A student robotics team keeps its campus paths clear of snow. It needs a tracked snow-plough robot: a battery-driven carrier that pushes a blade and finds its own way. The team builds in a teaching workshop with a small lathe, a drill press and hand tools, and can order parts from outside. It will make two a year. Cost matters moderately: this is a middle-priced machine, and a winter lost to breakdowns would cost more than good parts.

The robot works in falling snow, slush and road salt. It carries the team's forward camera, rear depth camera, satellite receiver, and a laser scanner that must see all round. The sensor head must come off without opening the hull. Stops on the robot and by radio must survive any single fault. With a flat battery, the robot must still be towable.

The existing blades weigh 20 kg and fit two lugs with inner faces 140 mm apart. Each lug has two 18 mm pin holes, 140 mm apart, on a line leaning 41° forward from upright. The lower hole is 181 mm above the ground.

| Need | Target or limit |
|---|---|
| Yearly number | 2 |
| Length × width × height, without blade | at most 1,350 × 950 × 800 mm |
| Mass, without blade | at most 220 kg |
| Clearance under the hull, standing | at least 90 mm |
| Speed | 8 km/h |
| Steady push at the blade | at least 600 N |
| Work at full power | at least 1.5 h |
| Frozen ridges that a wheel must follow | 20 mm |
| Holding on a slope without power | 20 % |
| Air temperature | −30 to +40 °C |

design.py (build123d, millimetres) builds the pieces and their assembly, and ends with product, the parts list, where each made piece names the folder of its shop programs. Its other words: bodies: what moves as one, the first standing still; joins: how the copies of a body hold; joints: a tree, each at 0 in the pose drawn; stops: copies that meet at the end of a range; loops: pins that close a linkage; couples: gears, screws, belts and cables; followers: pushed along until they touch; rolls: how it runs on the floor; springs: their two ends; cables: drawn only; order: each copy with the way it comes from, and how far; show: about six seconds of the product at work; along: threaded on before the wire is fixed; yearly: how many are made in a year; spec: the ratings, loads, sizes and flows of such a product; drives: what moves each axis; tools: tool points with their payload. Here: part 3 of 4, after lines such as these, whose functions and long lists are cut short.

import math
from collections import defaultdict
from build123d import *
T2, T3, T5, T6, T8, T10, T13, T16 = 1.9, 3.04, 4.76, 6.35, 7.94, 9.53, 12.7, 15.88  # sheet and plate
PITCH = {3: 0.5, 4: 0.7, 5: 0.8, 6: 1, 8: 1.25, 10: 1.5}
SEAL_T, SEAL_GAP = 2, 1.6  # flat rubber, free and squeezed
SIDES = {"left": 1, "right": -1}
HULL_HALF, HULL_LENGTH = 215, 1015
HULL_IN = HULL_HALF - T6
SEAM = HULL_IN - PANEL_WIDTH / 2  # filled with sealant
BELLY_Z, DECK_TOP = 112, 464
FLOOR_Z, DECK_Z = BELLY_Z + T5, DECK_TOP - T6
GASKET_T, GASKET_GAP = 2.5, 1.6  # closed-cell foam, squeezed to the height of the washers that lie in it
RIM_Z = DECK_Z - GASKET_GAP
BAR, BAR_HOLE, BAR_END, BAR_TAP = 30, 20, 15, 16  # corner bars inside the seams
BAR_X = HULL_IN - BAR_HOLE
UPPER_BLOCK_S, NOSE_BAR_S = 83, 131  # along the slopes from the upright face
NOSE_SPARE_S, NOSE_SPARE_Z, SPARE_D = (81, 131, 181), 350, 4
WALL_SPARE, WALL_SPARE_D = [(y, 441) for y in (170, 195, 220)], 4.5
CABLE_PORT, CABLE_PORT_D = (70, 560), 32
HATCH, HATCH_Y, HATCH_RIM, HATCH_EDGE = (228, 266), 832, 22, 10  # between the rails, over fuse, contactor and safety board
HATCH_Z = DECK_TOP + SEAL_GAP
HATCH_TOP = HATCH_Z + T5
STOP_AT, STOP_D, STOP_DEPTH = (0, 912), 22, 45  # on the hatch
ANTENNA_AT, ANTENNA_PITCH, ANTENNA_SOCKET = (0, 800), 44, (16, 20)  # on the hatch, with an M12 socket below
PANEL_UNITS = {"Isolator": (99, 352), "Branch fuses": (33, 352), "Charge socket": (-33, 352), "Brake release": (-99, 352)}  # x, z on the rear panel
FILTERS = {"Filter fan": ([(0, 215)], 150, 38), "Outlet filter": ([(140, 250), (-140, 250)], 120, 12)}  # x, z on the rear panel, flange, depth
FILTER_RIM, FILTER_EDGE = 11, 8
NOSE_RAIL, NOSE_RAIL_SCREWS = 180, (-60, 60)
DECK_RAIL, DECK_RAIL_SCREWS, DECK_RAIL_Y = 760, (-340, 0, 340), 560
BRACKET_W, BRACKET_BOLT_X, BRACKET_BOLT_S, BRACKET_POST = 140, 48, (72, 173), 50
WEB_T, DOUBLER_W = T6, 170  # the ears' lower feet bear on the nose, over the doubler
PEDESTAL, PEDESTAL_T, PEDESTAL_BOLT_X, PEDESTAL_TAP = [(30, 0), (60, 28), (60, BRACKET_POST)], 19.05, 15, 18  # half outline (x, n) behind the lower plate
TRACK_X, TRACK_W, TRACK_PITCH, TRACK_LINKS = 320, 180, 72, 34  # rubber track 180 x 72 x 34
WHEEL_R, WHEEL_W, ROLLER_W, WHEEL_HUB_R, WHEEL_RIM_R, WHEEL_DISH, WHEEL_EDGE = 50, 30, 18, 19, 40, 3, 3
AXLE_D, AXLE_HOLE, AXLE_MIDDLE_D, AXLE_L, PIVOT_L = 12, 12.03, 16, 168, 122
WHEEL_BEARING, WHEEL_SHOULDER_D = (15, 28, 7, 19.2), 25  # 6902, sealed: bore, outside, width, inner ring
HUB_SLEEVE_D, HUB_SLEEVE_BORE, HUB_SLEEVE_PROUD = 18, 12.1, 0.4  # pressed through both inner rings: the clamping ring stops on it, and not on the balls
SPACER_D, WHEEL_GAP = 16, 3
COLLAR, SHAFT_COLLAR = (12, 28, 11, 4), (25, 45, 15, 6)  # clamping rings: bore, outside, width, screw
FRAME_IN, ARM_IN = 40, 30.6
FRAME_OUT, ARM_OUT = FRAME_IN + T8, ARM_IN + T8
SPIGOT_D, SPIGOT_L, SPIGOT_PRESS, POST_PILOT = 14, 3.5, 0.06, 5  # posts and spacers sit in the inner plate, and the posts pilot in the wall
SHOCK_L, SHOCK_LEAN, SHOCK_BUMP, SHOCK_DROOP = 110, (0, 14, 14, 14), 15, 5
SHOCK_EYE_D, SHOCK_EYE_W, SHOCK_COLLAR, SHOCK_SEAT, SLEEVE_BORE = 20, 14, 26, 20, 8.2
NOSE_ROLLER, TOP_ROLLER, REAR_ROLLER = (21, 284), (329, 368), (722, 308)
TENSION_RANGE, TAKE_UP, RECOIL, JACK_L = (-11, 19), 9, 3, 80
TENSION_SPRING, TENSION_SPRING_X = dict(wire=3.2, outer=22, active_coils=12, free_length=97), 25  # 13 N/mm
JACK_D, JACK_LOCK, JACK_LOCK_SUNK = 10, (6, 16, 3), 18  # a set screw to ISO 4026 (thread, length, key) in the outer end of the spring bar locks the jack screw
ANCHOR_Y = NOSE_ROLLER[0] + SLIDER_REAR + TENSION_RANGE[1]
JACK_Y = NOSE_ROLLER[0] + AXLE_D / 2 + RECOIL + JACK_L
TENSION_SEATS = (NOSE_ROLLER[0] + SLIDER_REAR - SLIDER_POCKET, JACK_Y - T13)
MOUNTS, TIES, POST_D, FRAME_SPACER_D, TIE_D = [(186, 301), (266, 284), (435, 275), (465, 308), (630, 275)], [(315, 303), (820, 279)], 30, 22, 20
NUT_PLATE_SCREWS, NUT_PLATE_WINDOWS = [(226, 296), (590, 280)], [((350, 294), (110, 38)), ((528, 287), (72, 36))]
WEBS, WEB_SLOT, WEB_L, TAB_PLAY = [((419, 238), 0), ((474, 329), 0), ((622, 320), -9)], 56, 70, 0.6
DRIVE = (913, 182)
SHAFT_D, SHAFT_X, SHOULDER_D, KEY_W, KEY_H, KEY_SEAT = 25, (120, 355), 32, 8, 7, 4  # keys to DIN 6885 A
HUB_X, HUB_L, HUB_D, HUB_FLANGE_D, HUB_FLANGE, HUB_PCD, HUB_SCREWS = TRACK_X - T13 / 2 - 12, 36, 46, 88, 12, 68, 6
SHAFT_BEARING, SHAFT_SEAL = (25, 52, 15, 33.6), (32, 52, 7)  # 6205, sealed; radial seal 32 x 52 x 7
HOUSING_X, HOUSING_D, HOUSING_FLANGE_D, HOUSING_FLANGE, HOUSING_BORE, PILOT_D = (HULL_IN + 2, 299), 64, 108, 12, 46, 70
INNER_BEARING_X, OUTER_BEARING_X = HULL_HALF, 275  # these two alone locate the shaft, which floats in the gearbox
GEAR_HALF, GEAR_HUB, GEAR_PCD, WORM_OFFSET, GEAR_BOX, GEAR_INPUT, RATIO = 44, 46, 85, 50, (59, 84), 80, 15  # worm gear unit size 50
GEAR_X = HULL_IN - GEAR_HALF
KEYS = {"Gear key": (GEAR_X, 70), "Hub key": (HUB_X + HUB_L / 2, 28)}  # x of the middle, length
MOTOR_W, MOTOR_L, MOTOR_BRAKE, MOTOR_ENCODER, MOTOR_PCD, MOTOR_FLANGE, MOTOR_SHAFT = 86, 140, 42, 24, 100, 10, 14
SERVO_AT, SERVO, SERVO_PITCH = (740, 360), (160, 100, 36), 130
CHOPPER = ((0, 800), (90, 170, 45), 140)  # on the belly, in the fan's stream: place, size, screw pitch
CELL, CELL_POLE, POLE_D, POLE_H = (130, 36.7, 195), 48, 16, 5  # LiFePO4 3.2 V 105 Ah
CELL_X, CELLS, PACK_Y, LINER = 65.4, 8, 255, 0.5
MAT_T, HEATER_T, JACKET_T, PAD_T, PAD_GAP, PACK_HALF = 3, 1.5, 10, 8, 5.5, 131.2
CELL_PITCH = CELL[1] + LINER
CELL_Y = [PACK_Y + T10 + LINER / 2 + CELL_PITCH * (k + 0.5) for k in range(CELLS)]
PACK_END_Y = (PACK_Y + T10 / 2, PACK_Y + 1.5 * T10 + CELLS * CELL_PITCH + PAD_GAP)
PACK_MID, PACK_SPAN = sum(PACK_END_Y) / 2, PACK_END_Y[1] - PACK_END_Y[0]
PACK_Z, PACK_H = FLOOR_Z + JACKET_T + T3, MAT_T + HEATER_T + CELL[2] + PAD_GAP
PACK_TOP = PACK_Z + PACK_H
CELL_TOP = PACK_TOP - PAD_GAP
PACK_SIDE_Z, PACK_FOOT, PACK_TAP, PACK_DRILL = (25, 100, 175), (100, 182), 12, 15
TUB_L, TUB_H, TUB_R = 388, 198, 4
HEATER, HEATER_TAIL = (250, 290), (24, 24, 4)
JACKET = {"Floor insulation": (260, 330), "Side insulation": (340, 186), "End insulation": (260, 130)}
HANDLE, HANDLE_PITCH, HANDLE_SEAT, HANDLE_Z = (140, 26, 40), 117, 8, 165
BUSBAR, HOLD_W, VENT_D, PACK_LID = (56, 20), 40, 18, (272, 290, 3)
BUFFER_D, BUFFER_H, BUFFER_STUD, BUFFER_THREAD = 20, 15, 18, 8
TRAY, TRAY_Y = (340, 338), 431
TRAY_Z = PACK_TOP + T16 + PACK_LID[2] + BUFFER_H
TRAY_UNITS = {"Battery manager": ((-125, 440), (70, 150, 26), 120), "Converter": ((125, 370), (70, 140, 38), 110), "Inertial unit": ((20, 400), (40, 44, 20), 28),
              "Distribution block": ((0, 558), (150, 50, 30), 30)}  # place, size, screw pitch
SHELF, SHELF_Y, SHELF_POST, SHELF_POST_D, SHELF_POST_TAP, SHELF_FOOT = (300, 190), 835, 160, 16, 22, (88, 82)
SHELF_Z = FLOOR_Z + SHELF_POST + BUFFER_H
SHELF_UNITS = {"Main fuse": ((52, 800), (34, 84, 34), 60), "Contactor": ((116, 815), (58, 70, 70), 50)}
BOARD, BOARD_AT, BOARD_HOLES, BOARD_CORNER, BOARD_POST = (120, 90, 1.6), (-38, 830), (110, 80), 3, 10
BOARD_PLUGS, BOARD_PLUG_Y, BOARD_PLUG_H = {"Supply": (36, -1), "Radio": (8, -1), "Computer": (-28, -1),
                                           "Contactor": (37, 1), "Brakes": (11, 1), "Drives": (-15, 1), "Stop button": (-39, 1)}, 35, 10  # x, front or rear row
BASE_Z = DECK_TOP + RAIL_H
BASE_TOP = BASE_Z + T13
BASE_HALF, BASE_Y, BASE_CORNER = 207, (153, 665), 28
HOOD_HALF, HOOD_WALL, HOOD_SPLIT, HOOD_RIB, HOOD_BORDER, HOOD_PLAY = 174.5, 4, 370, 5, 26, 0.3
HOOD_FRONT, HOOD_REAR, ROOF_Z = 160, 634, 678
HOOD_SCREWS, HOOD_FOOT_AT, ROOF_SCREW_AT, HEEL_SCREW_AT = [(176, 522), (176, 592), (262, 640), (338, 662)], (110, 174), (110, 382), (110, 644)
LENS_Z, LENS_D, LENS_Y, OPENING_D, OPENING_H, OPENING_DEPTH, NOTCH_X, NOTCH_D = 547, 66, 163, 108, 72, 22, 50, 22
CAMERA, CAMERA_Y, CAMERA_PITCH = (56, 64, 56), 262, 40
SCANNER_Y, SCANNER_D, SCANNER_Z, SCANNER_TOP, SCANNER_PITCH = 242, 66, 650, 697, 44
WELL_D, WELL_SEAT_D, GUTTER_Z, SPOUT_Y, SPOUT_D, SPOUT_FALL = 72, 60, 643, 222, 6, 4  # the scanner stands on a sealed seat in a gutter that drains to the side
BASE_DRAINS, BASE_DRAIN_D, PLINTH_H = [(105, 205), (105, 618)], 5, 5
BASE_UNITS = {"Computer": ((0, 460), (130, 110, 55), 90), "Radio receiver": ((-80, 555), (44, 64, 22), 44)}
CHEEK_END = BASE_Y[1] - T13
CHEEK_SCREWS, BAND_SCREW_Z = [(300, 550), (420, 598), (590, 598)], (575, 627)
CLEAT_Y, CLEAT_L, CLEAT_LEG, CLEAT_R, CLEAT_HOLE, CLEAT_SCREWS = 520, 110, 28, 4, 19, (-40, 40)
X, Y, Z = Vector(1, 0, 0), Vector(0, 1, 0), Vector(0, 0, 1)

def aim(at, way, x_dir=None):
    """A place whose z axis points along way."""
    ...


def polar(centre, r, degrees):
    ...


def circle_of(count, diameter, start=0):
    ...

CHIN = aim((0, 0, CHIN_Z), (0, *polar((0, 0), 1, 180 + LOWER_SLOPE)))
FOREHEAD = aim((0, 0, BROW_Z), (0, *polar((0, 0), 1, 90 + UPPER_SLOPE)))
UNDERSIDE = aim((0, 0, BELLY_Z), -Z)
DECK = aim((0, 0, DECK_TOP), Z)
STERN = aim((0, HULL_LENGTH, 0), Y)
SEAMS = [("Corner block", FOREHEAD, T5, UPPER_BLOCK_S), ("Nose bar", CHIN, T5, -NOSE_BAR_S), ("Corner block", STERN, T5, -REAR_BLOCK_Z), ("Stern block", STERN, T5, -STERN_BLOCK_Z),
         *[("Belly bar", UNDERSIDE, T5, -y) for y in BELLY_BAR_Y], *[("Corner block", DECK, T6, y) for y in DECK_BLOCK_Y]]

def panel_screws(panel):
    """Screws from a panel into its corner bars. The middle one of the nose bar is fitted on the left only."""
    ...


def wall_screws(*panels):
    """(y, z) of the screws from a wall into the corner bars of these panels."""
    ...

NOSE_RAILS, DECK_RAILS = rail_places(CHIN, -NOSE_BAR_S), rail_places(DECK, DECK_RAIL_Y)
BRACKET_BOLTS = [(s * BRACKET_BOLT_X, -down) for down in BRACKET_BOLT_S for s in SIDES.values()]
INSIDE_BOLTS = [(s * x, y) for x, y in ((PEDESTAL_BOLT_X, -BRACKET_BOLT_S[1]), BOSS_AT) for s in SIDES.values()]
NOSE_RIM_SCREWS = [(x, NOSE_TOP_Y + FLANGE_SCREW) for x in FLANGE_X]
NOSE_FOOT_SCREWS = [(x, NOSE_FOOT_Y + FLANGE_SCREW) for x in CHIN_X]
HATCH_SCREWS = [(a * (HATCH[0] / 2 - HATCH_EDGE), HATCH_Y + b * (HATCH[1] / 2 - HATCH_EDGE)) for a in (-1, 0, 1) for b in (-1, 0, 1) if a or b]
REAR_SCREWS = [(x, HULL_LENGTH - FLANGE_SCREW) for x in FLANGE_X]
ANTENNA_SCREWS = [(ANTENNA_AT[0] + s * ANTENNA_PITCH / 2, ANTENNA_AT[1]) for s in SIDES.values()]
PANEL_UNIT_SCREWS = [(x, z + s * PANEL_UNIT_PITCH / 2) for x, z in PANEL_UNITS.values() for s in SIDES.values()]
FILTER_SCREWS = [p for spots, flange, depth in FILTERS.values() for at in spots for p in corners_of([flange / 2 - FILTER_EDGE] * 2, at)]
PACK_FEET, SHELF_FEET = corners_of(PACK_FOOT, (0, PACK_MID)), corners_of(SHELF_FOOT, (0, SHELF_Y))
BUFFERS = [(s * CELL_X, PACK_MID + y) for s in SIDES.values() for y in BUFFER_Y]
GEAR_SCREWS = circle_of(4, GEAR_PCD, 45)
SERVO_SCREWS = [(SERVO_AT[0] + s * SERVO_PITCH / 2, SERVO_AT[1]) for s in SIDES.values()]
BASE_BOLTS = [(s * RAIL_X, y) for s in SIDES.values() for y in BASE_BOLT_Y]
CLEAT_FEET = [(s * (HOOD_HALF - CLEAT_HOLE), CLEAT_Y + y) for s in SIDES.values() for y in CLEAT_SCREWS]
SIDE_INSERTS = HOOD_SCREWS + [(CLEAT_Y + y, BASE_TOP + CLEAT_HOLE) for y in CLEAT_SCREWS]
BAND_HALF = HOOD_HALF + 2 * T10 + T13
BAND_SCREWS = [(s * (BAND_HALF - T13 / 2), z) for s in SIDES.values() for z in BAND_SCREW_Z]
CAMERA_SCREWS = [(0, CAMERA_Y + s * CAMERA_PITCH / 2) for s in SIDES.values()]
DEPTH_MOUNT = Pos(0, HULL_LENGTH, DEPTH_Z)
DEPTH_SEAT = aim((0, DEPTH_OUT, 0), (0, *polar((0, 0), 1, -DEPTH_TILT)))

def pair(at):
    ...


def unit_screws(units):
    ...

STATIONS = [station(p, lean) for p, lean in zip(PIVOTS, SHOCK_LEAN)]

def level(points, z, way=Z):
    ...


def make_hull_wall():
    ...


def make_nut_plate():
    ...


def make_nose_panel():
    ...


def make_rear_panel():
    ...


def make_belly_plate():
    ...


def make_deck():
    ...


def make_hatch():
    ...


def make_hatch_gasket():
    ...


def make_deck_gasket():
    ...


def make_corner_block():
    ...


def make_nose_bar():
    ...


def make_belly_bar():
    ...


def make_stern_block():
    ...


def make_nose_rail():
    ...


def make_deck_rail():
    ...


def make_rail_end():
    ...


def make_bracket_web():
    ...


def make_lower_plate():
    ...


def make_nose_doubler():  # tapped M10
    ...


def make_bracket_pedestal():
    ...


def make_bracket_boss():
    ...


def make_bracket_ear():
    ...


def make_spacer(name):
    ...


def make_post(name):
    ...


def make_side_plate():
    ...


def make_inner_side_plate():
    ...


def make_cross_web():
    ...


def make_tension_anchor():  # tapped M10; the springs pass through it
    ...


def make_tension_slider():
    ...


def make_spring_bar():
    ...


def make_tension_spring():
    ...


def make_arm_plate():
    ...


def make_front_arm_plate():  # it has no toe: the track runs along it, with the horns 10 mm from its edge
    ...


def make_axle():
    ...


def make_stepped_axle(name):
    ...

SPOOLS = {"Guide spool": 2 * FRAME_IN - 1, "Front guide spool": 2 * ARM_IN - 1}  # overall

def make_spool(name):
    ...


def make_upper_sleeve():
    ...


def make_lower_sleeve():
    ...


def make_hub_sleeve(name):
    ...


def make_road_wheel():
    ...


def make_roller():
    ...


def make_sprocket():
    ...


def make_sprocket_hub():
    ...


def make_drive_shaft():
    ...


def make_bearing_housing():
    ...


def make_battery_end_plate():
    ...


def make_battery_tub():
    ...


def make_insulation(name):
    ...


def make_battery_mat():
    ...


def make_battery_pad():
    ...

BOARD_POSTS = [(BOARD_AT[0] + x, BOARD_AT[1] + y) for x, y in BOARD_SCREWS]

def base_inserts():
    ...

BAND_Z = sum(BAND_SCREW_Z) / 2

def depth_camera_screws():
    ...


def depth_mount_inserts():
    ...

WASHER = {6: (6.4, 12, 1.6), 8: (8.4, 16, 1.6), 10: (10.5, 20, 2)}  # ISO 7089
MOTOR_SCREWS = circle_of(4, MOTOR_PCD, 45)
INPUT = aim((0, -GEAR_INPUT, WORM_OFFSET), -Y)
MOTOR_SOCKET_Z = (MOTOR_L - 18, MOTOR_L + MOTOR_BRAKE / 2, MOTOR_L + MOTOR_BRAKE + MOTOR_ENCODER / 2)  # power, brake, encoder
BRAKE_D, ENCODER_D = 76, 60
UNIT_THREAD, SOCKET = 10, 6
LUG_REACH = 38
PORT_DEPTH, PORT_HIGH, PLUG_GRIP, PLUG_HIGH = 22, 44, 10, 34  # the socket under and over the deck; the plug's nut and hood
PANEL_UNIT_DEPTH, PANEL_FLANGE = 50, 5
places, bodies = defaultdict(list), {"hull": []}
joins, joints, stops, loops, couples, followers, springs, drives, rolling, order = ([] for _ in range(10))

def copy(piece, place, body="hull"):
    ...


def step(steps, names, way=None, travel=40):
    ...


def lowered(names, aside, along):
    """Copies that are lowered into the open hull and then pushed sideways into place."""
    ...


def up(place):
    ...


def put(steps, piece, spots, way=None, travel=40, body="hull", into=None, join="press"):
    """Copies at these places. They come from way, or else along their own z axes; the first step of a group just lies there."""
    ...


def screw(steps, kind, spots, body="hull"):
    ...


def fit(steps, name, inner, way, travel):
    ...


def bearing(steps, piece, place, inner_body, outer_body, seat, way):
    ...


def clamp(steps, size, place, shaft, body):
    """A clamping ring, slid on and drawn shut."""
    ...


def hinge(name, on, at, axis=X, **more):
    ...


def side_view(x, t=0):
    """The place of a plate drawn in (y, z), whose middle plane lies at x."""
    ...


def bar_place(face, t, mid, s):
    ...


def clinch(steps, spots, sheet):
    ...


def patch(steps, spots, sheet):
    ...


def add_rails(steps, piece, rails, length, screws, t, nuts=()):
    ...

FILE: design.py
def add_hull():
    belly, = put(order, "Belly plate", [Pos(0, 0, BELLY_Z)])
    clinch(order, level(NOSE_FOOT_SCREWS, FLOOR_Z), belly)
    put(order, "Clinch stud M6x30", level(PACK_FEET, BELLY_Z), -Z, 34, into=belly)
    for bar, face, t, mid in SEAMS[4:6]:
        put(order, bar, [bar_place(face, t, mid, s) for s in SIDES.values()], Z)
    screw(order, "Button screw M8x16, thread lock", panel_screws(UNDERSIDE))

    nose = []
    bow, = put(nose, "Nose panel", [Location()])
    clinch(nose, level(NOSE_RIM_SCREWS, RIM_Z - T5, -Z), bow)
    patch(nose, [aim((s * BAR_X, T5, NOSE_SPARE_Z), Y) for s in SIDES.values()], bow)
    add_rails(nose, "Nose rail", NOSE_RAILS, NOSE_RAIL, NOSE_RAIL_SCREWS, T5)
    for bar, face, t, mid in SEAMS[:2]:
        bars = put(nose, bar, [bar_place(face, t, mid, s) for s in SIDES.values()], travel=12)
        screw(nose, "Button screw M8x16, thread lock", panel_screws(face))
    patch(nose, [CHIN * aim((-BAR_X, -NOSE_BAR_S, -T5 - BAR), -Z)], bars[1])
    put(nose, "Nose doubler", [CHIN * Pos(0, 0, -T5 - T16)], -up(CHIN))
    put(nose, "Bracket pedestal", [CHIN * aim((0, PEDESTAL_T / 2 - BRACKET_BOLT_S[1], 0), -Y)], up(CHIN))
    screw(nose, "Hexagon bolt M10x35, thread lock", [CHIN * aim((*p, -T5 - T16), -Z) for p in INSIDE_BOLTS[:2]])
    put(nose, "Bracket post", [CHIN * Pos(*p) for p in BRACKET_BOLTS[:2]])
    put(nose, "Lower plate", [CHIN * Pos(0, 0, BRACKET_POST)])
    screw(nose, "Hexagon bolt M10x20, thread lock", [CHIN * Pos(*p, BRACKET_POST + T5) for p in BRACKET_BOLTS[2:]])
    bracket = []
    web, = put(bracket, "Bracket web", [CHIN * Pos(0, 0, BRACKET_POST + T5)])
    for s in SIDES.values():  # TIG fillet welds
        put(bracket, "Bracket ear", [CHIN * aim((s * (BRACKET_W + T5) / 2 + T5 / 2, 0, 0), -X, -Y)], s * X, into=web, join="weld")
    put(bracket, "Bracket boss", [CHIN * Pos(*p) for p in INSIDE_BOLTS[2:]], -up(CHIN), 70, into=web, join="weld")
    fit(nose, "blade bracket", bracket, up(CHIN), 110)
    screw(nose, "Hexagon bolt M10x35, thread lock", [CHIN * aim((*p, -T5 - T16), -Z) for p in INSIDE_BOLTS[2:]])
    screw(nose, "Hexagon bolt M10x80, thread lock", [CHIN * Pos(*p, BRACKET_POST + T5 + WEB_T) for p in BRACKET_BOLTS[:2]])
    fit(order, "nose", nose, -Y, 80)
    screw(order, "Button screw M6x16, thread lock", level(NOSE_FOOT_SCREWS, BELLY_Z - T5, -Z))

    rear = []
    stern, = put(rear, "Rear panel", [Location()])
    clinch(rear, level(REAR_SCREWS, RIM_Z - T5, -Z) + level(REAR_SCREWS, FLOOR_Z + T5), stern)
    for bar, face, t, mid in SEAMS[2:4]:
        put(rear, bar, [bar_place(face, t, mid, s) for s in SIDES.values()])
    screw(rear, "Button screw M8x16, thread lock", panel_screws(STERN))
    for piece, (x, z) in PANEL_UNITS.items():
        put(rear, piece, [aim((x, HULL_LENGTH, z), Y)], travel=60)
    for piece, (spots, flange, depth) in FILTERS.items():
        put(rear, piece, [aim((x, HULL_LENGTH, z), Y) for x, z in spots], travel=60)
    screw(rear, "Cap screw M5x10", [aim((x, HULL_LENGTH + PANEL_FLANGE, z), Y) for x, z in PANEL_UNIT_SCREWS + FILTER_SCREWS])
    eye = []
    mount, = put(eye, "Depth camera mount", [DEPTH_MOUNT], into=stern, join="glue")  # bedded in sealant
    put(eye, "Insert M4x8", [DEPTH_MOUNT * p for p in depth_mount_inserts()], travel=12, into=mount)
    put(eye, "Depth camera", [DEPTH_MOUNT * DEPTH_SEAT])
    screw(eye, "Button screw M4x10", [DEPTH_MOUNT * p for p in depth_camera_screws()])
    fit(rear, "depth camera", eye, Y, 30)
    screw(rear, "Button screw M4x10", [DEPTH_MOUNT * p * Pos(0, 0, T5) for p in depth_mount_inserts()])
    fit(order, "rear", rear, Z, 40)
    screw(order, "Button screw M6x16, thread lock", level(REAR_SCREWS, BELLY_Z, -Z))
    joins.extend([panel, belly, "glue"] for panel in (bow, stern))  # both laps are bedded in sealant

    for s in SIDES.values():
        sealant = copy("Seam sealant", Pos(s * (HULL_IN - SEAM / 2) - SEAM / 2, 0, 0))
        order.append({"put": [sealant], "in_place": "poured"})
        wall, = put(order, "Hull wall", [side_view(s * (HULL_HALF - T6 / 2), T6)], s * X)
        joins.extend([sealant, panel, "glue"] for panel in (wall, bow, belly, stern))
        patch(order, [aim((s * HULL_IN, *p), -s * X) for p in WALL_SPARE], wall)
        put(order, "Corner block", [bar_place(face, t, mid, s) for bar, face, t, mid in SEAMS[6:]], -s * X)
        screw(order, "Button screw M8x20, thread lock", [aim((s * HULL_HALF, *p), s * X) for p in wall_screws(FOREHEAD, CHIN, STERN, UNDERSIDE, DECK)])
        lowered([copy("Nut plate", side_view(s * (HULL_IN - T16 / 2), T16))], -50 * s * X, 40)
        screw(order, "Button screw M5x16, thread lock", [aim((s * HULL_HALF, *p), s * X) for p in NUT_PLATE_SCREWS])


def add_drive(side, s):
    out, turning, rotor = s * X, f"{side} sprocket", f"{side} motor"

    def at(x, p=(0, 0), way=out):
        return aim((s * x, DRIVE[0], DRIVE[1]), way) * Pos(*p)

    unit = []
    housing, = put(unit, "Bearing housing", [at(HOUSING_X[0])])
    inner = bearing(unit, "Shaft bearing", at(INNER_BEARING_X), turning, "hull", housing, -out)
    put(unit, "Bearing spacer", [at(INNER_BEARING_X + SHAFT_BEARING[2])], travel=80, body=turning)
    outer = bearing(unit, "Shaft bearing", at(OUTER_BEARING_X), turning, "hull", housing, out)
    put(unit, "Shaft seal", [at(HOUSING_X[1] - SHAFT_SEAL[2])], into=housing)
    shaft, = put(unit, "Drive shaft", [at(SHAFT_X[0])], travel=210, body=turning)
    joins.extend([rings[0], shaft, "press"] for rings in (inner, outer))
    put(unit, "Circlip", [at(INNER_BEARING_X, way=-out)], travel=110, body=turning, into=shaft, join="snap")
    for key, (x, length) in KEYS.items():
        put(unit, key, [aim((s * x, DRIVE[0] + SHAFT_D / 2 - KEY_SEAT, DRIVE[1]), Y)], travel=12, body=turning, into=shaft)
    fit(order, f"{side} shaft", unit, out, 130)

    gear, centre = [], Pos(s * GEAR_X, *DRIVE)
    flange = centre * INPUT * Rot(0, 0, 90 * s)  # sockets inward
    case, wheel, worm = step(gear, [copy("Gear case", centre), copy("Worm wheel", at(GEAR_X), turning), copy("Worm", flange, rotor)])
    motor = step(gear, [copy(piece, flange, rotor if piece == "Motor rotor" else "hull") for piece in ("Motor stator", "Motor rotor", "Motor brake", "Motor encoder")], -Y, 40)
    screw(gear, "Cap screw M6x20, thread lock", [centre * INPUT * Pos(*p, MOTOR_FLANGE) for p in MOTOR_SCREWS])
    order.append({"group": f"{side} gear motor", "steps": gear})
    lowered([f"@{side} gear motor"], -115 * out, -40)
    screw(order, "Cap screw M8x30, thread lock", [at(HULL_HALF + HOUSING_FLANGE, p) for p in GEAR_SCREWS])

    toothed = []
    put(toothed, "Sprocket hub", [at(HUB_X)], body=turning)
    sprocket, = put(toothed, "Sprocket", [at(HUB_X + HUB_FLANGE)], body=turning)
    screw(toothed, "Cap screw M8x25, thread lock", [at(HUB_X + HUB_FLANGE + T13, p) for p in circle_of(HUB_SCREWS, HUB_PCD)], turning)
    fit(order, turning, toothed, out, 60)
    clamp(order, SHAFT_COLLAR, at(HUB_X + HUB_L), shaft, turning)
    put(order, "Servo drive", [aim((s * HULL_IN, *SERVO_AT), -out, Z)])
    screw(order, "Button screw M5x12, thread lock", [aim((s * HULL_HALF, *p), out) for p in SERVO_SCREWS])

    hinge(turning, "hull", (s * TRACK_X, *DRIVE))
    hinge(rotor, "hull", (centre * INPUT).position, Y)
    couples.append({"follows": rotor, "drive": turning, "ratio": RATIO, "between": [worm, wheel], "unit": True})
    drives.append({"joint": turning, "by": motor[:2], "rated": 48, "peak": 110, "speed": 1200, "brake": True})
    return sprocket


def add_tensioner(steps, side, s):
    """The sprung slider of the nose rollers, with its jack screw; gives the screw."""
    slide, turning, lock, seat, jack = f"{side} tensioner", f"{side} jack screw", f"{side} jack lock", f"{side} spring bar", []
    per_mm, spring_x = 360 / PITCH[10], [s * TRACK_X + k * TENSION_SPRING_X for k in (-1, 1)]

    def on_jack(y, way=Y):
        return aim((s * TRACK_X, y, NOSE_ROLLER[1]), way)

    def joint(name, kind, on, y, span, **more):
        joints.append({"name": name, "type": kind, "on": on, "moves": name, "at": list(on_jack(y).position), "axis": list(Y), "range": list(span), **more})

    bolt, = screw(jack, "Hexagon bolt M10x80", [on_jack(JACK_Y)], turning)
    on_bar = aim(on_jack(JACK_Y).position, -Y, s * X)
    in_bar = on_bar * aim((JACK_D / 2 + JACK_LOCK[1], 0, T13 / 2), X)
    bar, = put(jack, "Spring bar", [on_bar], travel=JACK_L + 5, body=seat)
    set_screw, = put(jack, "Set screw M6x16, thread lock", [in_bar], body=lock)
    anchor, = put(jack, "Tension anchor", [on_jack(ANCHOR_Y)], -Y, JACK_L)
    coils = put(jack, "Tension spring", [aim((x, TENSION_SEATS[0], NOSE_ROLLER[1]), Y) for x in spring_x], -Y, JACK_L, seat)
    slider, = put(jack, "Tension slider", [Pos(s * TRACK_X, *NOSE_ROLLER)], -Y, 30, slide)
    keeper, = put(jack, "Thin nut M10, thread lock", [on_jack(JACK_Y - JACK_L)], -Y, 30, turning)
    fit(steps, f"{side} jack", jack, -s * X, 190)

    travel = [end + TAKE_UP for end in TENSION_RANGE]
    joint(turning, "screw", "hull", ANCHOR_Y, [end * per_mm for end in travel], pitch=PITCH[10], after={lock: 360, slide: -TAKE_UP}, holds_by=[set_screw, bolt])
    joint(seat, "slide", "hull", JACK_Y, travel)
    joints.append({"name": lock, "type": "screw", "on": seat, "moves": lock, "at": list(in_bar.position), "axis": list(s * X), "pitch": PITCH[JACK_LOCK[0]],
                   "range": [0, 360 * JACK_LOCK_SUNK / PITCH[JACK_LOCK[0]]], "comes_out": True})
    joint(slide, "slide", seat, NOSE_ROLLER[0], (-TAKE_UP, RECOIL), holds_by="load")
    followers.append({"joint": seat, "between": [bar, bolt], "toward": 1})
    stops.append({"joint": lock, "at": 0, "between": [set_screw, bolt]})
    stops.append({"joint": slide, "at": -TAKE_UP, "between": [slider, keeper]})
    springs.extend({"copy": coil, "from": [slide, [x, TENSION_SEATS[0], NOSE_ROLLER[1]]], "to": [seat, [x, TENSION_SEATS[1], NOSE_ROLLER[1]]]} for coil, x in zip(coils, spring_x))
    return bolt

def add_running_gear(side, s, sprocket):
    """The frame is built on its outer plate, whose bolts stand up and locate the sleeves; the inner plate closes it."""
    out, steps, wheels = s * X, [], []

    def at(across, p, way=1):
        """A place this far outward of the track's middle; its z points outward, or inward."""
        return aim((s * (TRACK_X + across), *p), way * out)

    def plate(across, t):
        return side_view(s * (TRACK_X + across), t)

    def axle(steps, piece, p, body):
        length = PIVOT_L if piece == "Pivot pin" else AXLE_L
        return put(steps, piece, [at(length / 2, p, -1)], travel=length, body=body)[0]

    def spool(steps, piece, p, name):
        put(steps, piece, [at(SPOOLS[piece] / 2, p, -1)], travel=AXLE_L, body=name)
        hinge(name, "hull", (s * TRACK_X, *p))

    put(steps, "Side plate", [plate(FRAME_IN + T8 / 2, T8)])
    screw(steps, "Cap screw M8x110", [at(FRAME_OUT, arm["upper"]) for arm in STATIONS])
    screw(steps, "Button screw M10x110", [at(FRAME_OUT, p) for p in TIES])
    put(steps, "Tie spacer", [at(FRAME_IN, p, -1) for p in TIES], travel=110)
    put(steps, "Upper sleeve", [at(FRAME_IN, arm["upper"], -1) for arm in STATIONS], travel=110)
    put(steps, "Cross web", [Pos(s * TRACK_X, *p) * Rot(angle, 0, 0) * Pos(0, 0, -T6 / 2) for p, angle in WEBS], -out, 120)
    jack = add_tensioner(steps, side, s)
    axles, pins = [(axle(steps, "Axle", NOSE_ROLLER, f"{side} tensioner"), NOSE_ROLLER, f"{side} tensioner", f"{side} nose roller", "Roller")], []
    stops.append({"joint": f"{side} tensioner", "at": RECOIL, "between": [axles[0][0], jack]})
    for p, name in ((TOP_ROLLER, "top"), (REAR_ROLLER, "rear")):
        axles.append((axle(steps, "Roller axle", p, "hull"), p, "hull", f"{side} {name} roller", "Roller"))
        spool(steps, "Guide spool", p, f"{side} {name} spool")

    for k, arm in enumerate(STATIONS, 1):
        body, shock, piston, built, front = f"{side} arm {k}", f"{side} shock {k}", f"{side} piston {k}", [], k == 1

        def arm_side(way):
            bushed = []
            name, = put(bushed, "Front arm plate" if front else "Arm plate", [plate(way * (ARM_IN + T8 / 2), T8) * Pos(*arm["pivot"]) * Rot(0, 0, arm["turn"])], body=body)
            put(bushed, "Pivot bush", [at(way * ARM_OUT, arm["pivot"], way)], travel=12, body=body, into=name)
            return bushed

        built += arm_side(1)
        screw(built, "Button screw M8x90", [at(ARM_OUT, arm["lower"])], body)
        put(built, "Lower sleeve", [at(ARM_IN, arm["lower"], -1)], travel=90, body=body)
        hung, kind = Pos(s * TRACK_X, *arm["upper"]) * Rot(arm["lean"], 0, 0), "Front shock" if front else "Shock"
        seats = [list((hung * Pos(0, 0, z)).position) for z in (-SHOCK_COLLAR, SHOCK_SEAT - SHOCK_L)]
        can, rod_end, bumper, spring = step(built, [copy(f"{kind} body", hung, shock), copy(f"{kind} rod", hung, piston), copy(f"{kind} bumper", hung, piston),
                                                    copy(f"{kind} spring", hung * Pos(0, 0, SHOCK_SEAT - SHOCK_L), shock)], -out, 80)
        put(built, "Lower sleeve", [at(-ARM_IN, arm["lower"])], -out, 60, body)
        axles.append((axle(built, "Wheel axle", arm["axle"], body), arm["axle"], body, f"{side} wheel {k}", "Road wheel"))
        if front:
            axles.append((axle(built, "Pivot axle", arm["pivot"], "hull"), arm["pivot"], "hull", f"{side} bump roller", "Roller"))
            spool(built, "Front guide spool", arm["pivot"], f"{side} front spool")
        else:
            pins.append((axle(built, "Pivot pin", arm["pivot"], "hull"), arm["pivot"]))
        fit(built, f"{body} inner plate", arm_side(-1), -out, 60)
        put(built, "Lock nut M8", [at(-ARM_OUT, arm["lower"], -1)], travel=16, body=body)
        fit(steps, body, built, -out, 190)
        hinge(body, "hull", (s * TRACK_X, *arm["pivot"]), range=arm["range"], holds_by="load")
        hinge(shock, "hull", hung.position)
        joints.append({"name": piston, "type": "slide", "on": shock, "moves": piston, "at": list(hung.position), "axis": list(up(hung)), "range": [-SHOCK_DROOP, SHOCK_BUMP]})
        loops.append({"between": [piston, body], "at": [s * TRACK_X, *arm["lower"]], "axis": [1, 0, 0]})
        stops.extend({"joint": body, "at": end, "between": [rod_end, can]} for end in arm["range"])
        springs.append({"copy": spring, "from": [shock, seats[0]], "to": [piston, seats[1]]})

    put(steps, "Upper sleeve", [at(-FRAME_IN, arm["upper"]) for arm in STATIONS], -out, 70)
    back = []
    inner_plate, = put(back, "Inner side plate", [plate(-FRAME_IN - T8 / 2, T8)])
    put(back, "Frame spacer", [at(-FRAME_IN - SPIGOT_L, p) for p in MOUNTS], travel=10, into=inner_plate)
    put(back, "Frame post", [at(SPIGOT_L - FRAME_OUT, p, -1) for p in MOUNTS], travel=10, into=inner_plate)
    fit(steps, f"{side} inner plate", back, -out, 180)
    put(steps, "Lock nut M8", [at(-FRAME_OUT, arm["upper"], -1) for arm in STATIONS], travel=18)
    put(steps, "Frame nut M10", [at(-FRAME_OUT, p, -1) for p in TIES], travel=18)

    def wheel_row(steps, way, row):
        for pin, p in pins:
            clamp(steps, COLLAR, at(way * FRAME_OUT, p, way) * Rot(0, 0, 90), pin, "hull")
        for shaft, p, body, name, piece in axles:
            start, width = (FRAME_OUT, ROLLER_W) if piece == "Roller" else (ARM_OUT, WHEEL_W)
            seat, name, built = at(way * (start + WHEEL_GAP), p, way), f"{name} {row}", []
            # The sleeve stands on its collar. The first bearing is pressed on by its inner ring, the wheel over its propped outer ring, the second by both rings at once.
            hub, = put(built, f"{piece} sleeve", [at(way * start, p, way)], body=body)
            wheel = copy(piece, seat, name)
            first = bearing(built, "Wheel bearing", seat, body, name, wheel, way * out)
            step(built, [wheel], way * out)
            second = bearing(built, "Wheel bearing", seat * Pos(0, 0, width - WHEEL_BEARING[2]), body, name, wheel, way * out)
            joins.extend([rings[0], hub, "press"] for rings in (first, second))
            fit(steps, name, built, way * out, 50)
            clamp(steps, COLLAR, seat * Pos(0, 0, width + HUB_SLEEVE_PROUD) * Rot(0, 0, 90), shaft, body)
            hinge(name, body, seat.position)
            wheels.append((name, wheel, piece))

    wheel_row(steps, -1, "inner")
    fit(order, f"{side} running gear", steps, out, 190)
    put(order, "Washer M10", [at(FRAME_OUT, p) for p in MOUNTS])
    screw(order, "Hexagon bolt M10x180, thread lock", [at(FRAME_OUT + WASHER[10][2], p) for p in MOUNTS])
    # With the jack screw run out, the track is laid in at the nose first. The sprocket, drawn off its shaft, lies loose between the horns and goes back on with it.
    track = copy("Track", Pos(s * TRACK_X, 0, 0))
    order.append({"put": [track], "in_place": "wound"})
    wheel_row(order, 1, "outer")
    couples.extend({"follows": name, "drive": f"{side} sprocket", "between": [wheel, sprocket], "belt": track} for name, wheel, piece in wheels)
    rolling.append(next([name, wheel] for name, wheel, piece in wheels if piece == "Road wheel"))


def add_battery():
    pack, pole_z, inner = [], CELL_TOP + POLE_H, CELL_X - CELL_POLE
    middle_y, middle_z = sum(CELL_Y) / CELLS, CELL_TOP - CELL[2] / 2

    def end_plate(y, way, padded):
        parts, face = [], y + way * T10 / 2
        plate, = put(parts, "Battery end plate", [aim((0, y + T10 / 2, PACK_Z), -Y)])
        put(parts, "End insulation", [aim((0, face, PACK_Z + 12 + JACKET["End insulation"][1] / 2), way * Y)], into=plate, join="glue")
        put(parts, "Battery handle", [aim((0, face, PACK_Z + HANDLE_Z), way * Y)])
        screw(parts, "Cap screw M6x16, thread lock", [aim((s * HANDLE_PITCH / 2, face + way * HANDLE_SEAT, PACK_Z + HANDLE_Z), way * Y) for s in SIDES.values()])
        if padded:
            put(parts, "Battery pad", [aim((0, y - (T10 + PAD_GAP - PAD_T) / 2, middle_z), -Y)], into=plate, join="glue")
        fit(pack, plate.lower(), parts, way * Y, 70)
        screw(pack, "Button screw M5x12, thread lock", [aim((s * (PACK_HALF + T3), y, PACK_Z + z), s * X) for s in SIDES.values() for z in PACK_SIDE_Z])
        return plate

    tub, = put(pack, "Battery tub", [Pos(0, PACK_MID, PACK_Z - T3) * Rot(0, 0, 90)])
    put(pack, "Floor insulation", [Pos(0, PACK_MID, FLOOR_Z)], -Z, into=tub, join="glue")  # foams, separators, liners and the heater are self-adhesive
    put(pack, "Side insulation", [aim((s * (PACK_HALF + T3), PACK_MID, PACK_Z + TUB_H / 2), s * X) for s in SIDES.values()], into=tub, join="glue")
    put(pack, "Row liner", [aim((s * PACK_HALF, middle_y, middle_z), -s * X) for s in SIDES.values()], into=tub, join="glue")
    mat, = put(pack, "Battery mat", [Pos(0, PACK_MID, PACK_Z)], travel=210, into=tub, join="glue")
    put(pack, "Battery heater", [Pos(0, middle_y, PACK_Z + MAT_T)], travel=210, into=mat, join="glue")
    end_plate(PACK_END_Y[0], -1, False)
    for k, y in enumerate(CELL_Y):
        for s in SIDES.values():
            sheet, = put(pack, "Cell separator", [aim((s * CELL_X, y - CELL[1] / 2, middle_z), -Y)], Y)
            cell, = put(pack, "Cell", [Pos(s * CELL_X, y, CELL_TOP - CELL[2]) * Rot(0, 0, 180 * (k % 2))], travel=210)
            joins.append([sheet, cell, "glue"])
    put(pack, "Row liner", [aim((CELL[0] / 2 - CELL_X, middle_y, middle_z), X)], Z, 200, into=cell, join="glue")
    rear = end_plate(PACK_END_Y[1], 1, True)
    strips = put(pack, "Hold-down strip", [Pos(s * CELL_X, PACK_MID, CELL_TOP - (PAD_T - PAD_GAP) / 2) for s in SIDES.values()])
    bars = put(pack, "Hold-down bar", [Pos(s * CELL_X, PACK_MID, PACK_TOP) for s in SIDES.values()])
    joins.extend([strip, bar, "glue"] for strip, bar in zip(strips, bars))
    screw(pack, "Cap screw M5x25", [Pos(s * CELL_X, y, PACK_TOP + T16) for s in SIDES.values() for y in PACK_END_Y])
    put(pack, "Pole guard", [Pos(0, PACK_END_Y[1] - T10 / 2, CELL_TOP)], into=rear, join="glue")
    # sixteen cells in series: down one row and back along the other, with both main poles at the rear
    links = [Pos(s * (inner if k % 2 else CELL_X + CELL_POLE), CELL_Y[k] + CELL_PITCH / 2, pole_z) * Rot(0, 0, 90) for s in SIDES.values() for k in range(CELLS - 1)]
    put(pack, "Busbar", links + [Pos(0, CELL_Y[0], pole_z)])
    put(pack, "Cable lug", [Pos(s * inner, CELL_Y[-1], pole_z) for s in SIDES.values()])
    screw(pack, "Cap screw M6x10, thread lock", [Pos(s * CELL_X + k * CELL_POLE, y, pole_z + T2) for s in SIDES.values() for y in CELL_Y for k in (-1, 1)])
    put(pack, "Battery lid", [Pos(0, PACK_MID, PACK_TOP + T16)])
    put(pack, "Rubber buffer", level(BUFFERS, TRAY_Z - BUFFER_H))
    put(order, "Battery foot", level(PACK_FEET, FLOOR_Z))
    fit(order, "battery", pack, Z, 360)
    put(order, "Lock nut M6", level(PACK_FEET, PACK_Z), travel=20)

    tray = []
    put(tray, "Tray", [Pos(0, TRAY_Y, TRAY_Z)])
    add_units(tray, TRAY_UNITS, TRAY_Z)
    fit(order, "electronics", tray, Z, 130)
    screw(order, "Button screw M6x10, thread lock", level(BUFFERS, TRAY_Z + T3))


def add_units(steps, units, z):
    for piece, (at, size, pitch) in units.items():
        put(steps, piece, [Pos(*at, z + T3)])
    screw(steps, "Button screw M4x10, thread lock", level(unit_screws(units.values()), z, -Z))


def add_shelf():
    put(order, "Brake chopper", [Pos(*CHOPPER[0], FLOOR_Z)], travel=360)
    screw(order, "Button screw M5x12, thread lock", level(unit_screws([CHOPPER]), BELLY_Z, -Z))
    put(order, "Shelf post", level(SHELF_FEET, FLOOR_Z), travel=360)
    screw(order, "Button screw M6x16, thread lock", level(SHELF_FEET, BELLY_Z, -Z))
    put(order, "Rubber buffer", level(SHELF_FEET, SHELF_Z - BUFFER_H))
    shelf = []
    sheet, = put(shelf, "Shelf", [Pos(0, SHELF_Y, SHELF_Z)])
    put(shelf, "Board standoff", level(BOARD_POSTS, SHELF_Z), -Z, 14, into=sheet)
    put(shelf, "Safety board", [Pos(*BOARD_AT, SHELF_Z + BOARD_POST)])
    screw(shelf, "Cap screw M3x6", level(BOARD_POSTS, SHELF_Z + BOARD_POST + BOARD[2]))
    add_units(shelf, SHELF_UNITS, SHELF_Z)
    fit(order, "shelf", shelf, Z, 180)
    screw(order, "Button screw M6x10, thread lock", level(SHELF_FEET, SHELF_Z + T3))


def add_deck():
    deck = []
    plate, = put(deck, "Deck", [Pos(0, 0, DECK_Z)])
    add_rails(deck, "Deck rail", DECK_RAILS, DECK_RAIL, DECK_RAIL_SCREWS, T6, BASE_BOLTS)
    put(deck, "Deck gasket", [Pos(0, 0, RIM_Z - (GASKET_T - GASKET_GAP) / 2)], -Z, into=plate, join="glue")
    put(deck, "Washer M6", level(NOSE_RIM_SCREWS + REAR_SCREWS, RIM_Z), -Z, into=plate, join="glue")
    put(deck, "Deck socket", [Pos(*CABLE_PORT, DECK_TOP)])
    put(deck, "Deck socket nut", [aim((*CABLE_PORT, DECK_Z), -Z)])
    fit(order, "deck", deck, Z, 60)
    screw(order, "Button screw M8x20, thread lock", panel_screws(DECK))
    screw(order, "Button screw M6x20, thread lock", level(NOSE_RIM_SCREWS + REAR_SCREWS, DECK_TOP))

    hatch = []
    cover, = put(hatch, "Hatch", [Pos(0, HATCH_Y, HATCH_Z)])
    put(hatch, "Hatch gasket", [Pos(0, HATCH_Y, DECK_TOP - (SEAL_T - SEAL_GAP) / 2)], -Z, into=cover, join="glue")
    put(hatch, "Stop button", [Pos(*STOP_AT, HATCH_TOP)], travel=55)
    put(hatch, "Stop button nut", [aim((*STOP_AT, HATCH_Z), -Z)], travel=45)
    put(hatch, "Satellite receiver", [Pos(*ANTENNA_AT, HATCH_TOP)])
    screw(hatch, "Button screw M5x12, thread lock", level(ANTENNA_SCREWS, HATCH_Z, -Z))
    fit(order, "hatch", hatch, Z, 60)
    screw(order, "Button screw M5x12", level(HATCH_SCREWS, HATCH_TOP))


def add_housing():
    top, shell = [], []
    base, = put(top, "Housing base", [Pos(0, 0, BASE_Z)])
    put(top, "Insert M4x8", level(base_inserts(), BASE_TOP), travel=12, into=base)
    hood, = put(shell, "Front hood", [Location()])
    put(shell, "Insert M4x8", level(pair(ROOF_SCREW_AT), ROOF_Z - HOOD_WALL) + level(pair(HOOD_FOOT_AT), BASE_TOP, -Z), travel=12, into=hood)
    put(shell, "Lens seal", [aim((0, HOOD_FRONT + OPENING_DEPTH + 3, LENS_Z), Y)], into=hood, join="glue")
    put(shell, "Scanner gasket", [Pos(0, SCANNER_Y, SCANNER_Z - (SEAL_T + SEAL_GAP) / 2)])
    put(shell, "Scanner", [Pos(0, SCANNER_Y, SCANNER_Z)])
    screw(shell, "Button screw M4x20", level(pair((SCANNER_PITCH / 2, SCANNER_Y)), GUTTER_Z - HOOD_WALL, -Z))
    for side, s in SIDES.items():
        flank, cheek, inward = [], [], -s * X
        wall, = put(flank, f"{side.title()} housing side", [side_view(s * (HOOD_HALF + T10 / 2), T10)])
        put(flank, "Insert M4x5", [aim((s * HOOD_HALF, *p), inward) for p in SIDE_INSERTS], travel=10, into=wall)
        put(flank, "Cheek pad", [side_view(s * (HOOD_HALF + 1.5 * T10), T10)], -inward)
        blue, = put(cheek, f"{side.title()} cheek", [side_view(s * (BAND_HALF - T13 / 2), T13)])
        put(cheek, "Insert M4x8", [aim((s * (BAND_HALF - T13), *p), inward) for p in CHEEK_SCREWS] + [aim((s * (BAND_HALF - T13 / 2), CHEEK_END, z), Y) for z in BAND_SCREW_Z], travel=12, into=blue)
        fit(flank, f"{side} cheek", cheek, -inward, 30)
        screw(flank, "Button screw M4x25", [aim((s * HOOD_HALF, *p), inward) for p in CHEEK_SCREWS])
        put(flank, "Cleat", [Pos(s * HOOD_HALF, CLEAT_Y, BASE_TOP) * Rot(0, 0, s * 90)], inward)
        screw(flank, "Button screw M4x8", [aim((s * (HOOD_HALF - T3), *p), inward) for p in SIDE_INSERTS[len(HOOD_SCREWS):]])
        fit(shell, f"{side} flank", flank, -inward, 40)
        joins.extend([wall, other, "glue"] for other in (hood, base))  # the fixed seams are bedded in sealant
        for p in HOOD_SCREWS:
            screw(shell, "Button screw M4x10", [aim((s * (HOOD_HALF - HOOD_RIB), *p), inward)])
    fit(top, "shell", shell, Z, 30)
    joins.append([hood, base, "glue"])
    screw(top, "Button screw M4x20", level(pair(HOOD_FOOT_AT), BASE_Z, -Z))
    screw(top, "Button screw M4x8", level(CLEAT_FEET, BASE_TOP + T3))
    front = aim((0, LENS_Y, LENS_Z), -Y)
    barrel, *cemented = (copy(piece, front) for piece in ("Lens barrel", "Lens ring", "Lens glass"))
    joins.extend([name, barrel, "glue"] for name in cemented)
    step(top, [copy("Camera", Pos(0, CAMERA_Y, LENS_Z - CAMERA[2] / 2)), barrel, *cemented], Y, 520)
    put(top, "Camera mount", [Pos(0, CAMERA_Y, BASE_TOP)], Y, 450)
    screw(top, "Button screw M4x45", level(CAMERA_SCREWS, BASE_Z, -Z))
    for piece, (at, size, pitch) in BASE_UNITS.items():
        put(top, f"{piece} plinth", [Pos(*at, BASE_TOP)], travel=200)
        put(top, piece, [Pos(*at, BASE_TOP + PLINTH_H)], travel=200)
    screw(top, "Button screw M4x25", level(unit_screws(BASE_UNITS.values()), BASE_Z, -Z))
    fit(order, "sensor housing", top, Z, 40)
    put(order, "Base sleeve", level(BASE_BOLTS, BASE_Z))
    put(order, "Washer M8", level(BASE_BOLTS, BASE_TOP))
    screw(order, "Cap screw M8x25", level(BASE_BOLTS, BASE_TOP + WASHER[8][2]))
    put(order, "Housing plug", [Pos(*CABLE_PORT, DECK_TOP + PORT_HIGH)], travel=200)
    lid = []
    cover, = put(lid, "Rear hood", [Location()])
    put(lid, "Hood tape", [Location()], (-Y - Z).normalized(), into=cover, join="glue")
    fit(order, "rear hood", lid, Z, 200)
    screw(order, "Button screw M4x10", level(pair(ROOF_SCREW_AT), ROOF_Z) + level(pair(HEEL_SCREW_AT), BASE_TOP + HOOD_WALL))
    put(order, "Rear band", [aim((0, CHEEK_END, BAND_Z), Y)])
    screw(order, "Button screw M4x20", [aim((x, BASE_Y[1], z), Y) for x, z in BAND_SCREWS])


add_hull()
sprockets = {side: add_drive(side, s) for side, s in SIDES.items()}
for side, s in SIDES.items():
    add_running_gear(side, s, sprockets[side])
add_battery()
add_shelf()
add_deck()
add_housing()

# ---------------------------------------------------------------- wiring
# Rail 51.2 V, 55 A running and 125 A peak, 16 mm2: battery plus - main fuse 125 A - isolator - contactor - distribution block; battery minus - battery manager -
#   distribution block. Each servo drive (28 A, 63 A peak) and the brake chopper (40 A) has its own pair from the block. The chopper takes the braking current
#   from 60 V, when a full or cold pack refuses it. The charge socket lies behind the manager, the main fuse and a 25 A branch fuse.
# Battery heater, 4 A: through a 6 A branch fuse and the manager's heater output, from the charger or the pack. It keeps the cells over 5 C, with about 60 W at -30 C.
# Rail 24 V, 3.5 A: converter (fed from the isolator through a 10 A branch fuse, so that it lives through a stop) - filter fan; safety board - computer, radio receiver.
#   The fan and the hull carry off the 800 W that the drives lose at rated load, with a rise of about 15 K.
# Rail 5 V, 2 A: the computer's USB sockets - camera, depth camera, scanner, inertial unit, satellite receiver.
# Each motor: its servo drive, by a 3 x 4 mm2 lead. Each encoder: the same drive, by a shielded lead. The drives: CAN from the computer.
# The stop has two channels, each through one contact of the stop button and one of the radio's stop relays. The first, on plus, feeds the contactor coil (0.25 A),
#   both brakes (0.45 A each) and each drive's first safe-torque-off input; the second, on ground, feeds their second inputs. A short between the two blows the fuse.
#   The safety board compares them and reads the contactor's mirror contact; a mismatch, a welded contactor or a lost heartbeat switches all outputs off for good.
# The brake release changes both brakes over from the board to a 24 V inlet on the rear panel, so that a dead robot can be pushed or towed.
# All leads to the sensor housing pass the deck socket. Those to the hatch have M12 plugs and a loop. Small plugs, ties and the cores of a lead are left out
RED, DARK, SIGNAL = "#c0281e rubber", "black rubber", "grey rubber"
cables = []


def cable(d, finish, *corners):
    """A lead from terminal to terminal, bent round each corner at 3.2 diameters."""
    corners, through = [Vector(p) for p in corners], []
    ways = [(b - a).normalized() for a, b in zip(corners, corners[1:])]
    for corner, before, after in zip(corners[1:], ways, ways[1:]):
        back = 3.2 * d * math.tan(math.radians(before.get_angle(after)) / 2)
        through += [(corner - before * back, before), (corner + after * back, after)]
    through = [(corners[0], ways[0]), *through, (corners[-1], ways[-1])]
    cables.append({"d": d, "finish": finish, "through": [["hull", [round(v, 2) for v in p], [round(v, 3) for v in way]] for p, way in through]})


def lead(at, way, out):
    """A terminal and the first corner in front of it."""
    return [Vector(at), Vector(at) + way * out]


def socket(name, end, across, out, high=0):
    floors = ((TRAY_UNITS, TRAY_Z + T3), (SHELF_UNITS, SHELF_Z + T3), (BASE_UNITS, BASE_TOP + PLINTH_H), ({"Brake chopper": CHOPPER}, FLOOR_Z))
    ((x, y), size, pitch), floor = next((units[name], z) for units, z in floors if name in units)
    return lead((x + across, y + end * (size[1] / 2 + SOCKET), floor + size[2] / 2 + high), end * Y, out)


def servo(s, end, high, out):
    return lead((s * (HULL_IN - SERVO[2] / 2), SERVO_AT[0] + end * (SERVO[0] / 2 + SOCKET), SERVO_AT[1] + high), end * Y, out)


def servo_face(s, high, out):
    return lead((s * (HULL_IN - SERVO[2] - SOCKET), SERVO_AT[0] - 17, SERVO_AT[1] + high), -s * X, out)


def panel(name, across, out, high=0):
    x, z = PANEL_UNITS[name]
    return lead((x + across, HULL_LENGTH - PANEL_UNIT_DEPTH, z + high), -Y, out)


def board(name, out, across=0):
    x, row = BOARD_PLUGS[name]
    return lead((BOARD_AT[0] + x + across, BOARD_AT[1] + row * BOARD_PLUG_Y, SHELF_Z + BOARD_POST + BOARD[2] + BOARD_PLUG_H), Z, out)


def port(k, out):
    return lead((*polar(CABLE_PORT, 9, 60 * k), DECK_TOP - PORT_DEPTH), -Z, out)


def plug(across, out):
    return lead((CABLE_PORT[0], CABLE_PORT[1] + across, DECK_TOP + PORT_HIGH + PLUG_HIGH), Z, out)


def motor(s, k, out):
    reach = (MOTOR_W / 2 + 14, BRAKE_D / 2 + 12, ENCODER_D / 2 + 12)[k]
    return lead((s * (GEAR_X - reach), DRIVE[0] - GEAR_INPUT - MOTOR_SOCKET_Z[k], DRIVE[1] + WORM_OFFSET), -s * X, out)


def pole(s, out):
    return lead((s * (CELL_X - CELL_POLE), CELL_Y[-1] + LUG_REACH, CELL_TOP + POLE_H + 4.5), Y, out)


FRONT, BACK = -1, 1
HEATER_LEAD = (0, sum(CELL_Y) / CELLS - HEATER[1] / 2 - HEATER_TAIL[1], PACK_Z + MAT_T + HEATER_TAIL[2] / 2)
CELL_TAPS = (-CELL_X - CELL_POLE - BUSBAR[1] / 2, CELL_Y[0] + CELL_PITCH / 2, CELL_TOP + POLE_H + 1)
FAN_LEAD = (0, HULL_LENGTH - FILTERS["Filter fan"][2], FILTERS["Filter fan"][0][0][1] + FILTERS["Filter fan"][1] / 2 - FILTER_RIM - 1)
cable(10, DARK, *motor(1, 0, 47), *servo_face(1, 18, 56)[::-1])
cable(10, DARK, *motor(-1, 0, 46), *servo_face(-1, 18, 58)[::-1])
cable(8, RED, *pole(1, 17), *socket("Main fuse", FRONT, 0, 6)[::-1])
cable(8, RED, *socket("Main fuse", BACK, 0, 10), *panel("Isolator", -10, 10, 6)[::-1])
cable(8, RED, *panel("Isolator", 10, 7, 6), *socket("Contactor", BACK, 8, 7)[::-1])
cable(8, RED, *socket("Contactor", FRONT, -10, 10), *socket("Distribution block", BACK, 28, 20)[::-1])
cable(8, DARK, *pole(-1, 38), *socket("Battery manager", BACK, 17, 93)[::-1])
cable(8, DARK, *socket("Battery manager", FRONT, 18, 32), *socket("Distribution block", FRONT, -44, 190)[::-1])
cable(8, RED, *socket("Distribution block", BACK, 51, 25), *servo(1, FRONT, 28, 25)[::-1])
cable(8, DARK, *socket("Distribution block", BACK, 40, 36), *servo(1, FRONT, 10, 28)[::-1])
cable(8, RED, *socket("Distribution block", BACK, -51, 26), *servo(-1, FRONT, 28, 26)[::-1])
cable(8, DARK, *socket("Distribution block", BACK, -40, 36), *servo(-1, FRONT, 10, 28)[::-1])
cable(6, RED, *socket("Distribution block", BACK, 4, 16), *socket("Brake chopper", FRONT, 10, 16)[::-1])
cable(6, DARK, *socket("Distribution block", BACK, -6, 16), *socket("Brake chopper", FRONT, -10, 16)[::-1])
cable(5, RED, *panel("Charge socket", 10, 18, 8), *panel("Branch fuses", -12, 18, 8)[::-1])
cable(5, RED, *panel("Branch fuses", 12, 18, -8), *panel("Isolator", -10, 18, -12)[::-1])
cable(5, DARK, *panel("Charge socket", -10, 3, 8), *socket("Distribution block", BACK, -24, 3)[::-1])
cable(3, RED, *panel("Isolator", 10, 26, -14), *panel("Branch fuses", 2, 14, -16)[::-1])
cable(3, RED, *panel("Branch fuses", 10, 4, 12), (98, 691, 395), *socket("Converter", BACK, 10, 4)[::-1])
cable(3, DARK, *socket("Distribution block", FRONT, 44, 6), *socket("Converter", BACK, -15, 6)[::-1])
cable(3, RED, *panel("Branch fuses", 0, 4, 16), (-37, 783, 356), *socket("Battery manager", BACK, -18, 4)[::-1])  # heater supply
cable(4, DARK, *lead(HEATER_LEAD, -Y, 20), *socket("Battery manager", FRONT, 0, 107)[::-1])
cable(5, SIGNAL, *lead(CELL_TAPS, -X, 21), (-184, 317, 373), *socket("Battery manager", FRONT, -18, 10)[::-1])  # cell taps and thermistors
cable(4, RED, *socket("Converter", FRONT, -16, 20), (-89, 343, 432), *board("Supply", 69)[::-1])
cable(3, RED, *socket("Converter", FRONT, 16, 22), (57, 253, 365), (8, 809, 353), *lead(FAN_LEAD, -Y, 5)[::-1])
cable(5, SIGNAL, *motor(1, 2, 25), *servo_face(1, -18, 22)[::-1])
cable(5, SIGNAL, *motor(-1, 2, 25), *servo_face(-1, -18, 22)[::-1])
cable(4, SIGNAL, *board("Contactor", 22), *socket("Contactor", BACK, -14, 16)[::-1])  # coil and mirror contact
cable(5, SIGNAL, *board("Stop button", 10), (-80, 775, 400), (-60, 790, 438), (-50, 860, 400), *lead((*STOP_AT, HATCH_TOP - STOP_DEPTH), -Z, 17)[::-1])
cable(5, SIGNAL, *board("Brakes", 14), *panel("Brake release", 10, 8, 8)[::-1])
cable(4, SIGNAL, *panel("Brake release", 8, 184, -12), *motor(1, 1, 7)[::-1])
cable(4, SIGNAL, *panel("Brake release", -8, 104, -12), (-112, 720, 345), *motor(-1, 1, 17)[::-1])
cable(4, SIGNAL, *board("Drives", 12, 5), *servo(1, BACK, 28, 21)[::-1])  # safe torque off
cable(4, SIGNAL, *board("Drives", 18, -5), *servo(-1, BACK, 28, 13)[::-1])
cable(4, SIGNAL, *servo(1, BACK, 14, 14), (10, 855, 384), *servo(-1, BACK, 14, 23)[::-1])  # CAN
cable(4, SIGNAL, *servo(1, FRONT, -20, 10), *port(0, 9)[::-1])
cable(5, RED, *board("Computer", 13), *port(3, 13)[::-1])  # supply and heartbeat
cable(5, SIGNAL, *board("Radio", 13), *port(2, 13)[::-1])
cable(4, SIGNAL, *lead((*ANTENNA_AT, HATCH_TOP - ANTENNA_SOCKET[1]), -Z, 13), (10, 880, 425), (82, 880, 432), *port(1, 15)[::-1])
cable(4, SIGNAL, *socket("Inertial unit", BACK, 8, 6), *port(4, 11)[::-1])
cable(4, SIGNAL, *lead((DEPTH_MOUNT * DEPTH_SEAT).position, -Y, 4), *port(5, 16)[::-1])
cable(9, SIGNAL, *plug(-5, 24), (31, 559, 577), *socket("Computer", BACK, -25, 27)[::-1])
cable(5, SIGNAL, *plug(7, 24), (-61, 615, 521), *socket("Radio receiver", BACK, 0, 13)[::-1])
cable(4, SIGNAL, *socket("Radio receiver", FRONT, 0, 124), *socket("Computer", FRONT, -35, 19)[::-1])
cable(4, SIGNAL, *lead((0, CAMERA_Y + CAMERA[1] / 2, LENS_Z), Y, 4), *socket("Computer", FRONT, 0, 4)[::-1])
cable(4, SIGNAL, *lead((0, SCANNER_Y, SCANNER_Z), -Z, 9), *socket("Computer", FRONT, 22, 7)[::-1])


def copies(name, piece):
    return [place * piece for place in places[name]]


if __name__ == "__main__":
    assembly = Compound(children=[
        *copies("Hull wall", make_hull_wall()),  # Hull wall
        *copies("Nose panel", make_nose_panel()),  # Nose panel
        *copies("Rear panel", make_rear_panel()),  # Rear panel
        *copies("Belly plate", make_belly_plate()),  # Belly plate
        *copies("Deck", make_deck()),  # Deck
        *copies("Hatch", make_hatch()),  # Hatch
        *copies("Hatch gasket", make_hatch_gasket()),  # Hatch gasket
        *copies("Nut plate", make_nut_plate()),  # Nut plate
        *copies("Deck gasket", make_deck_gasket()),  # Deck gasket
        *copies("Corner block", make_corner_block()),  # Corner block
        *copies("Nose bar", make_nose_bar()),  # Nose bar
        *copies("Belly bar", make_belly_bar()),  # Belly bar
        *copies("Stern block", make_stern_block()),  # Stern block
        *copies("Nose rail", make_nose_rail()),  # Nose rail
        *copies("Deck rail", make_deck_rail()),  # Deck rail
        *copies("Rail end", make_rail_end()),  # Rail end
        *copies("Bracket web", make_bracket_web()),  # Bracket web
        *copies("Bracket ear", make_bracket_ear()),  # Bracket ear
        *copies("Bracket boss", make_bracket_boss()),  # Bracket boss
        *copies("Lower plate", make_lower_plate()),  # Lower plate
        *copies("Nose doubler", make_nose_doubler()),  # Nose doubler
        *copies("Bracket pedestal", make_bracket_pedestal()),  # Bracket pedestal
        *copies("Bracket post", make_spacer("Bracket post")),  # Bracket post
        *copies("Frame post", make_post("Frame post")),  # Frame post
        *copies("Frame spacer", make_post("Frame spacer")),  # Frame spacer
        *copies("Road wheel sleeve", make_hub_sleeve("Road wheel sleeve")),  # Road wheel sleeve
        *copies("Roller sleeve", make_hub_sleeve("Roller sleeve")),  # Roller sleeve
        *copies("Tie spacer", make_spacer("Tie spacer")),  # Tie spacer
        *copies("Bearing spacer", make_spacer("Bearing spacer")),  # Bearing spacer
        *copies("Base sleeve", make_spacer("Base sleeve")),  # Base sleeve
        *copies("Side plate", make_side_plate()),  # Side plate
        *copies("Inner side plate", make_inner_side_plate()),  # Inner side plate
        *copies("Cross web", make_cross_web()),  # Cross web
        *copies("Tension anchor", make_tension_anchor()),  # Tension anchor
        *copies("Tension slider", make_tension_slider()),  # Tension slider
        *copies("Spring bar", make_spring_bar()),  # Spring bar
        *copies("Tension spring", make_tension_spring()),  # Tension spring
        *copies("Arm plate", make_arm_plate()),  # Arm plate
        *copies("Front arm plate", make_front_arm_plate()),  # Front arm plate
        *copies("Axle", make_axle()),  # Axle
        *copies("Wheel axle", make_stepped_axle("Wheel axle")),  # Wheel axle
        *copies("Roller axle", make_stepped_axle("Roller axle")),  # Roller axle
        *copies("Pivot axle", make_stepped_axle("Pivot axle")),  # Pivot axle
        *copies("Pivot pin", make_stepped_axle("Pivot pin")),  # Pivot pin
        *copies("Upper sleeve", make_upper_sleeve()),  # Upper sleeve
        *copies("Lower sleeve", make_lower_sleeve()),  # Lower sleeve
        *copies("Road wheel", make_road_wheel()),  # Road wheel
        *copies("Roller", make_roller()),  # Roller
        *copies("Guide spool", make_spool("Guide spool")),  # Guide spool
        *copies("Front guide spool", make_spool("Front guide spool")),  # Front guide spool
        *copies("Sprocket", make_sprocket()),  # Sprocket
        *copies("Sprocket hub", make_sprocket_hub()),  # Sprocket hub
        *copies("Drive shaft", make_drive_shaft()),  # Drive shaft
        *copies("Bearing housing", make_bearing_housing()),  # Bearing housing
        *copies("Battery end plate", make_battery_end_plate()),  # Battery end plate
        *copies("Battery tub", make_battery_tub()),  # Battery tub
        *copies("Battery foot", make_spacer("Battery foot")),  # Battery foot
        *copies("Floor insulation", make_insulation("Floor insulation")),  # Floor insulation
        *copies("Side insulation", make_insulation("Side insulation")),  # Side insulation
        *copies("End insulation", make_insulation("End insulation")),  # End insulation
        *copies("Battery mat", make_battery_mat()),  # Battery mat
        *copies("Battery pad", make_battery_pad()),  # Battery pad
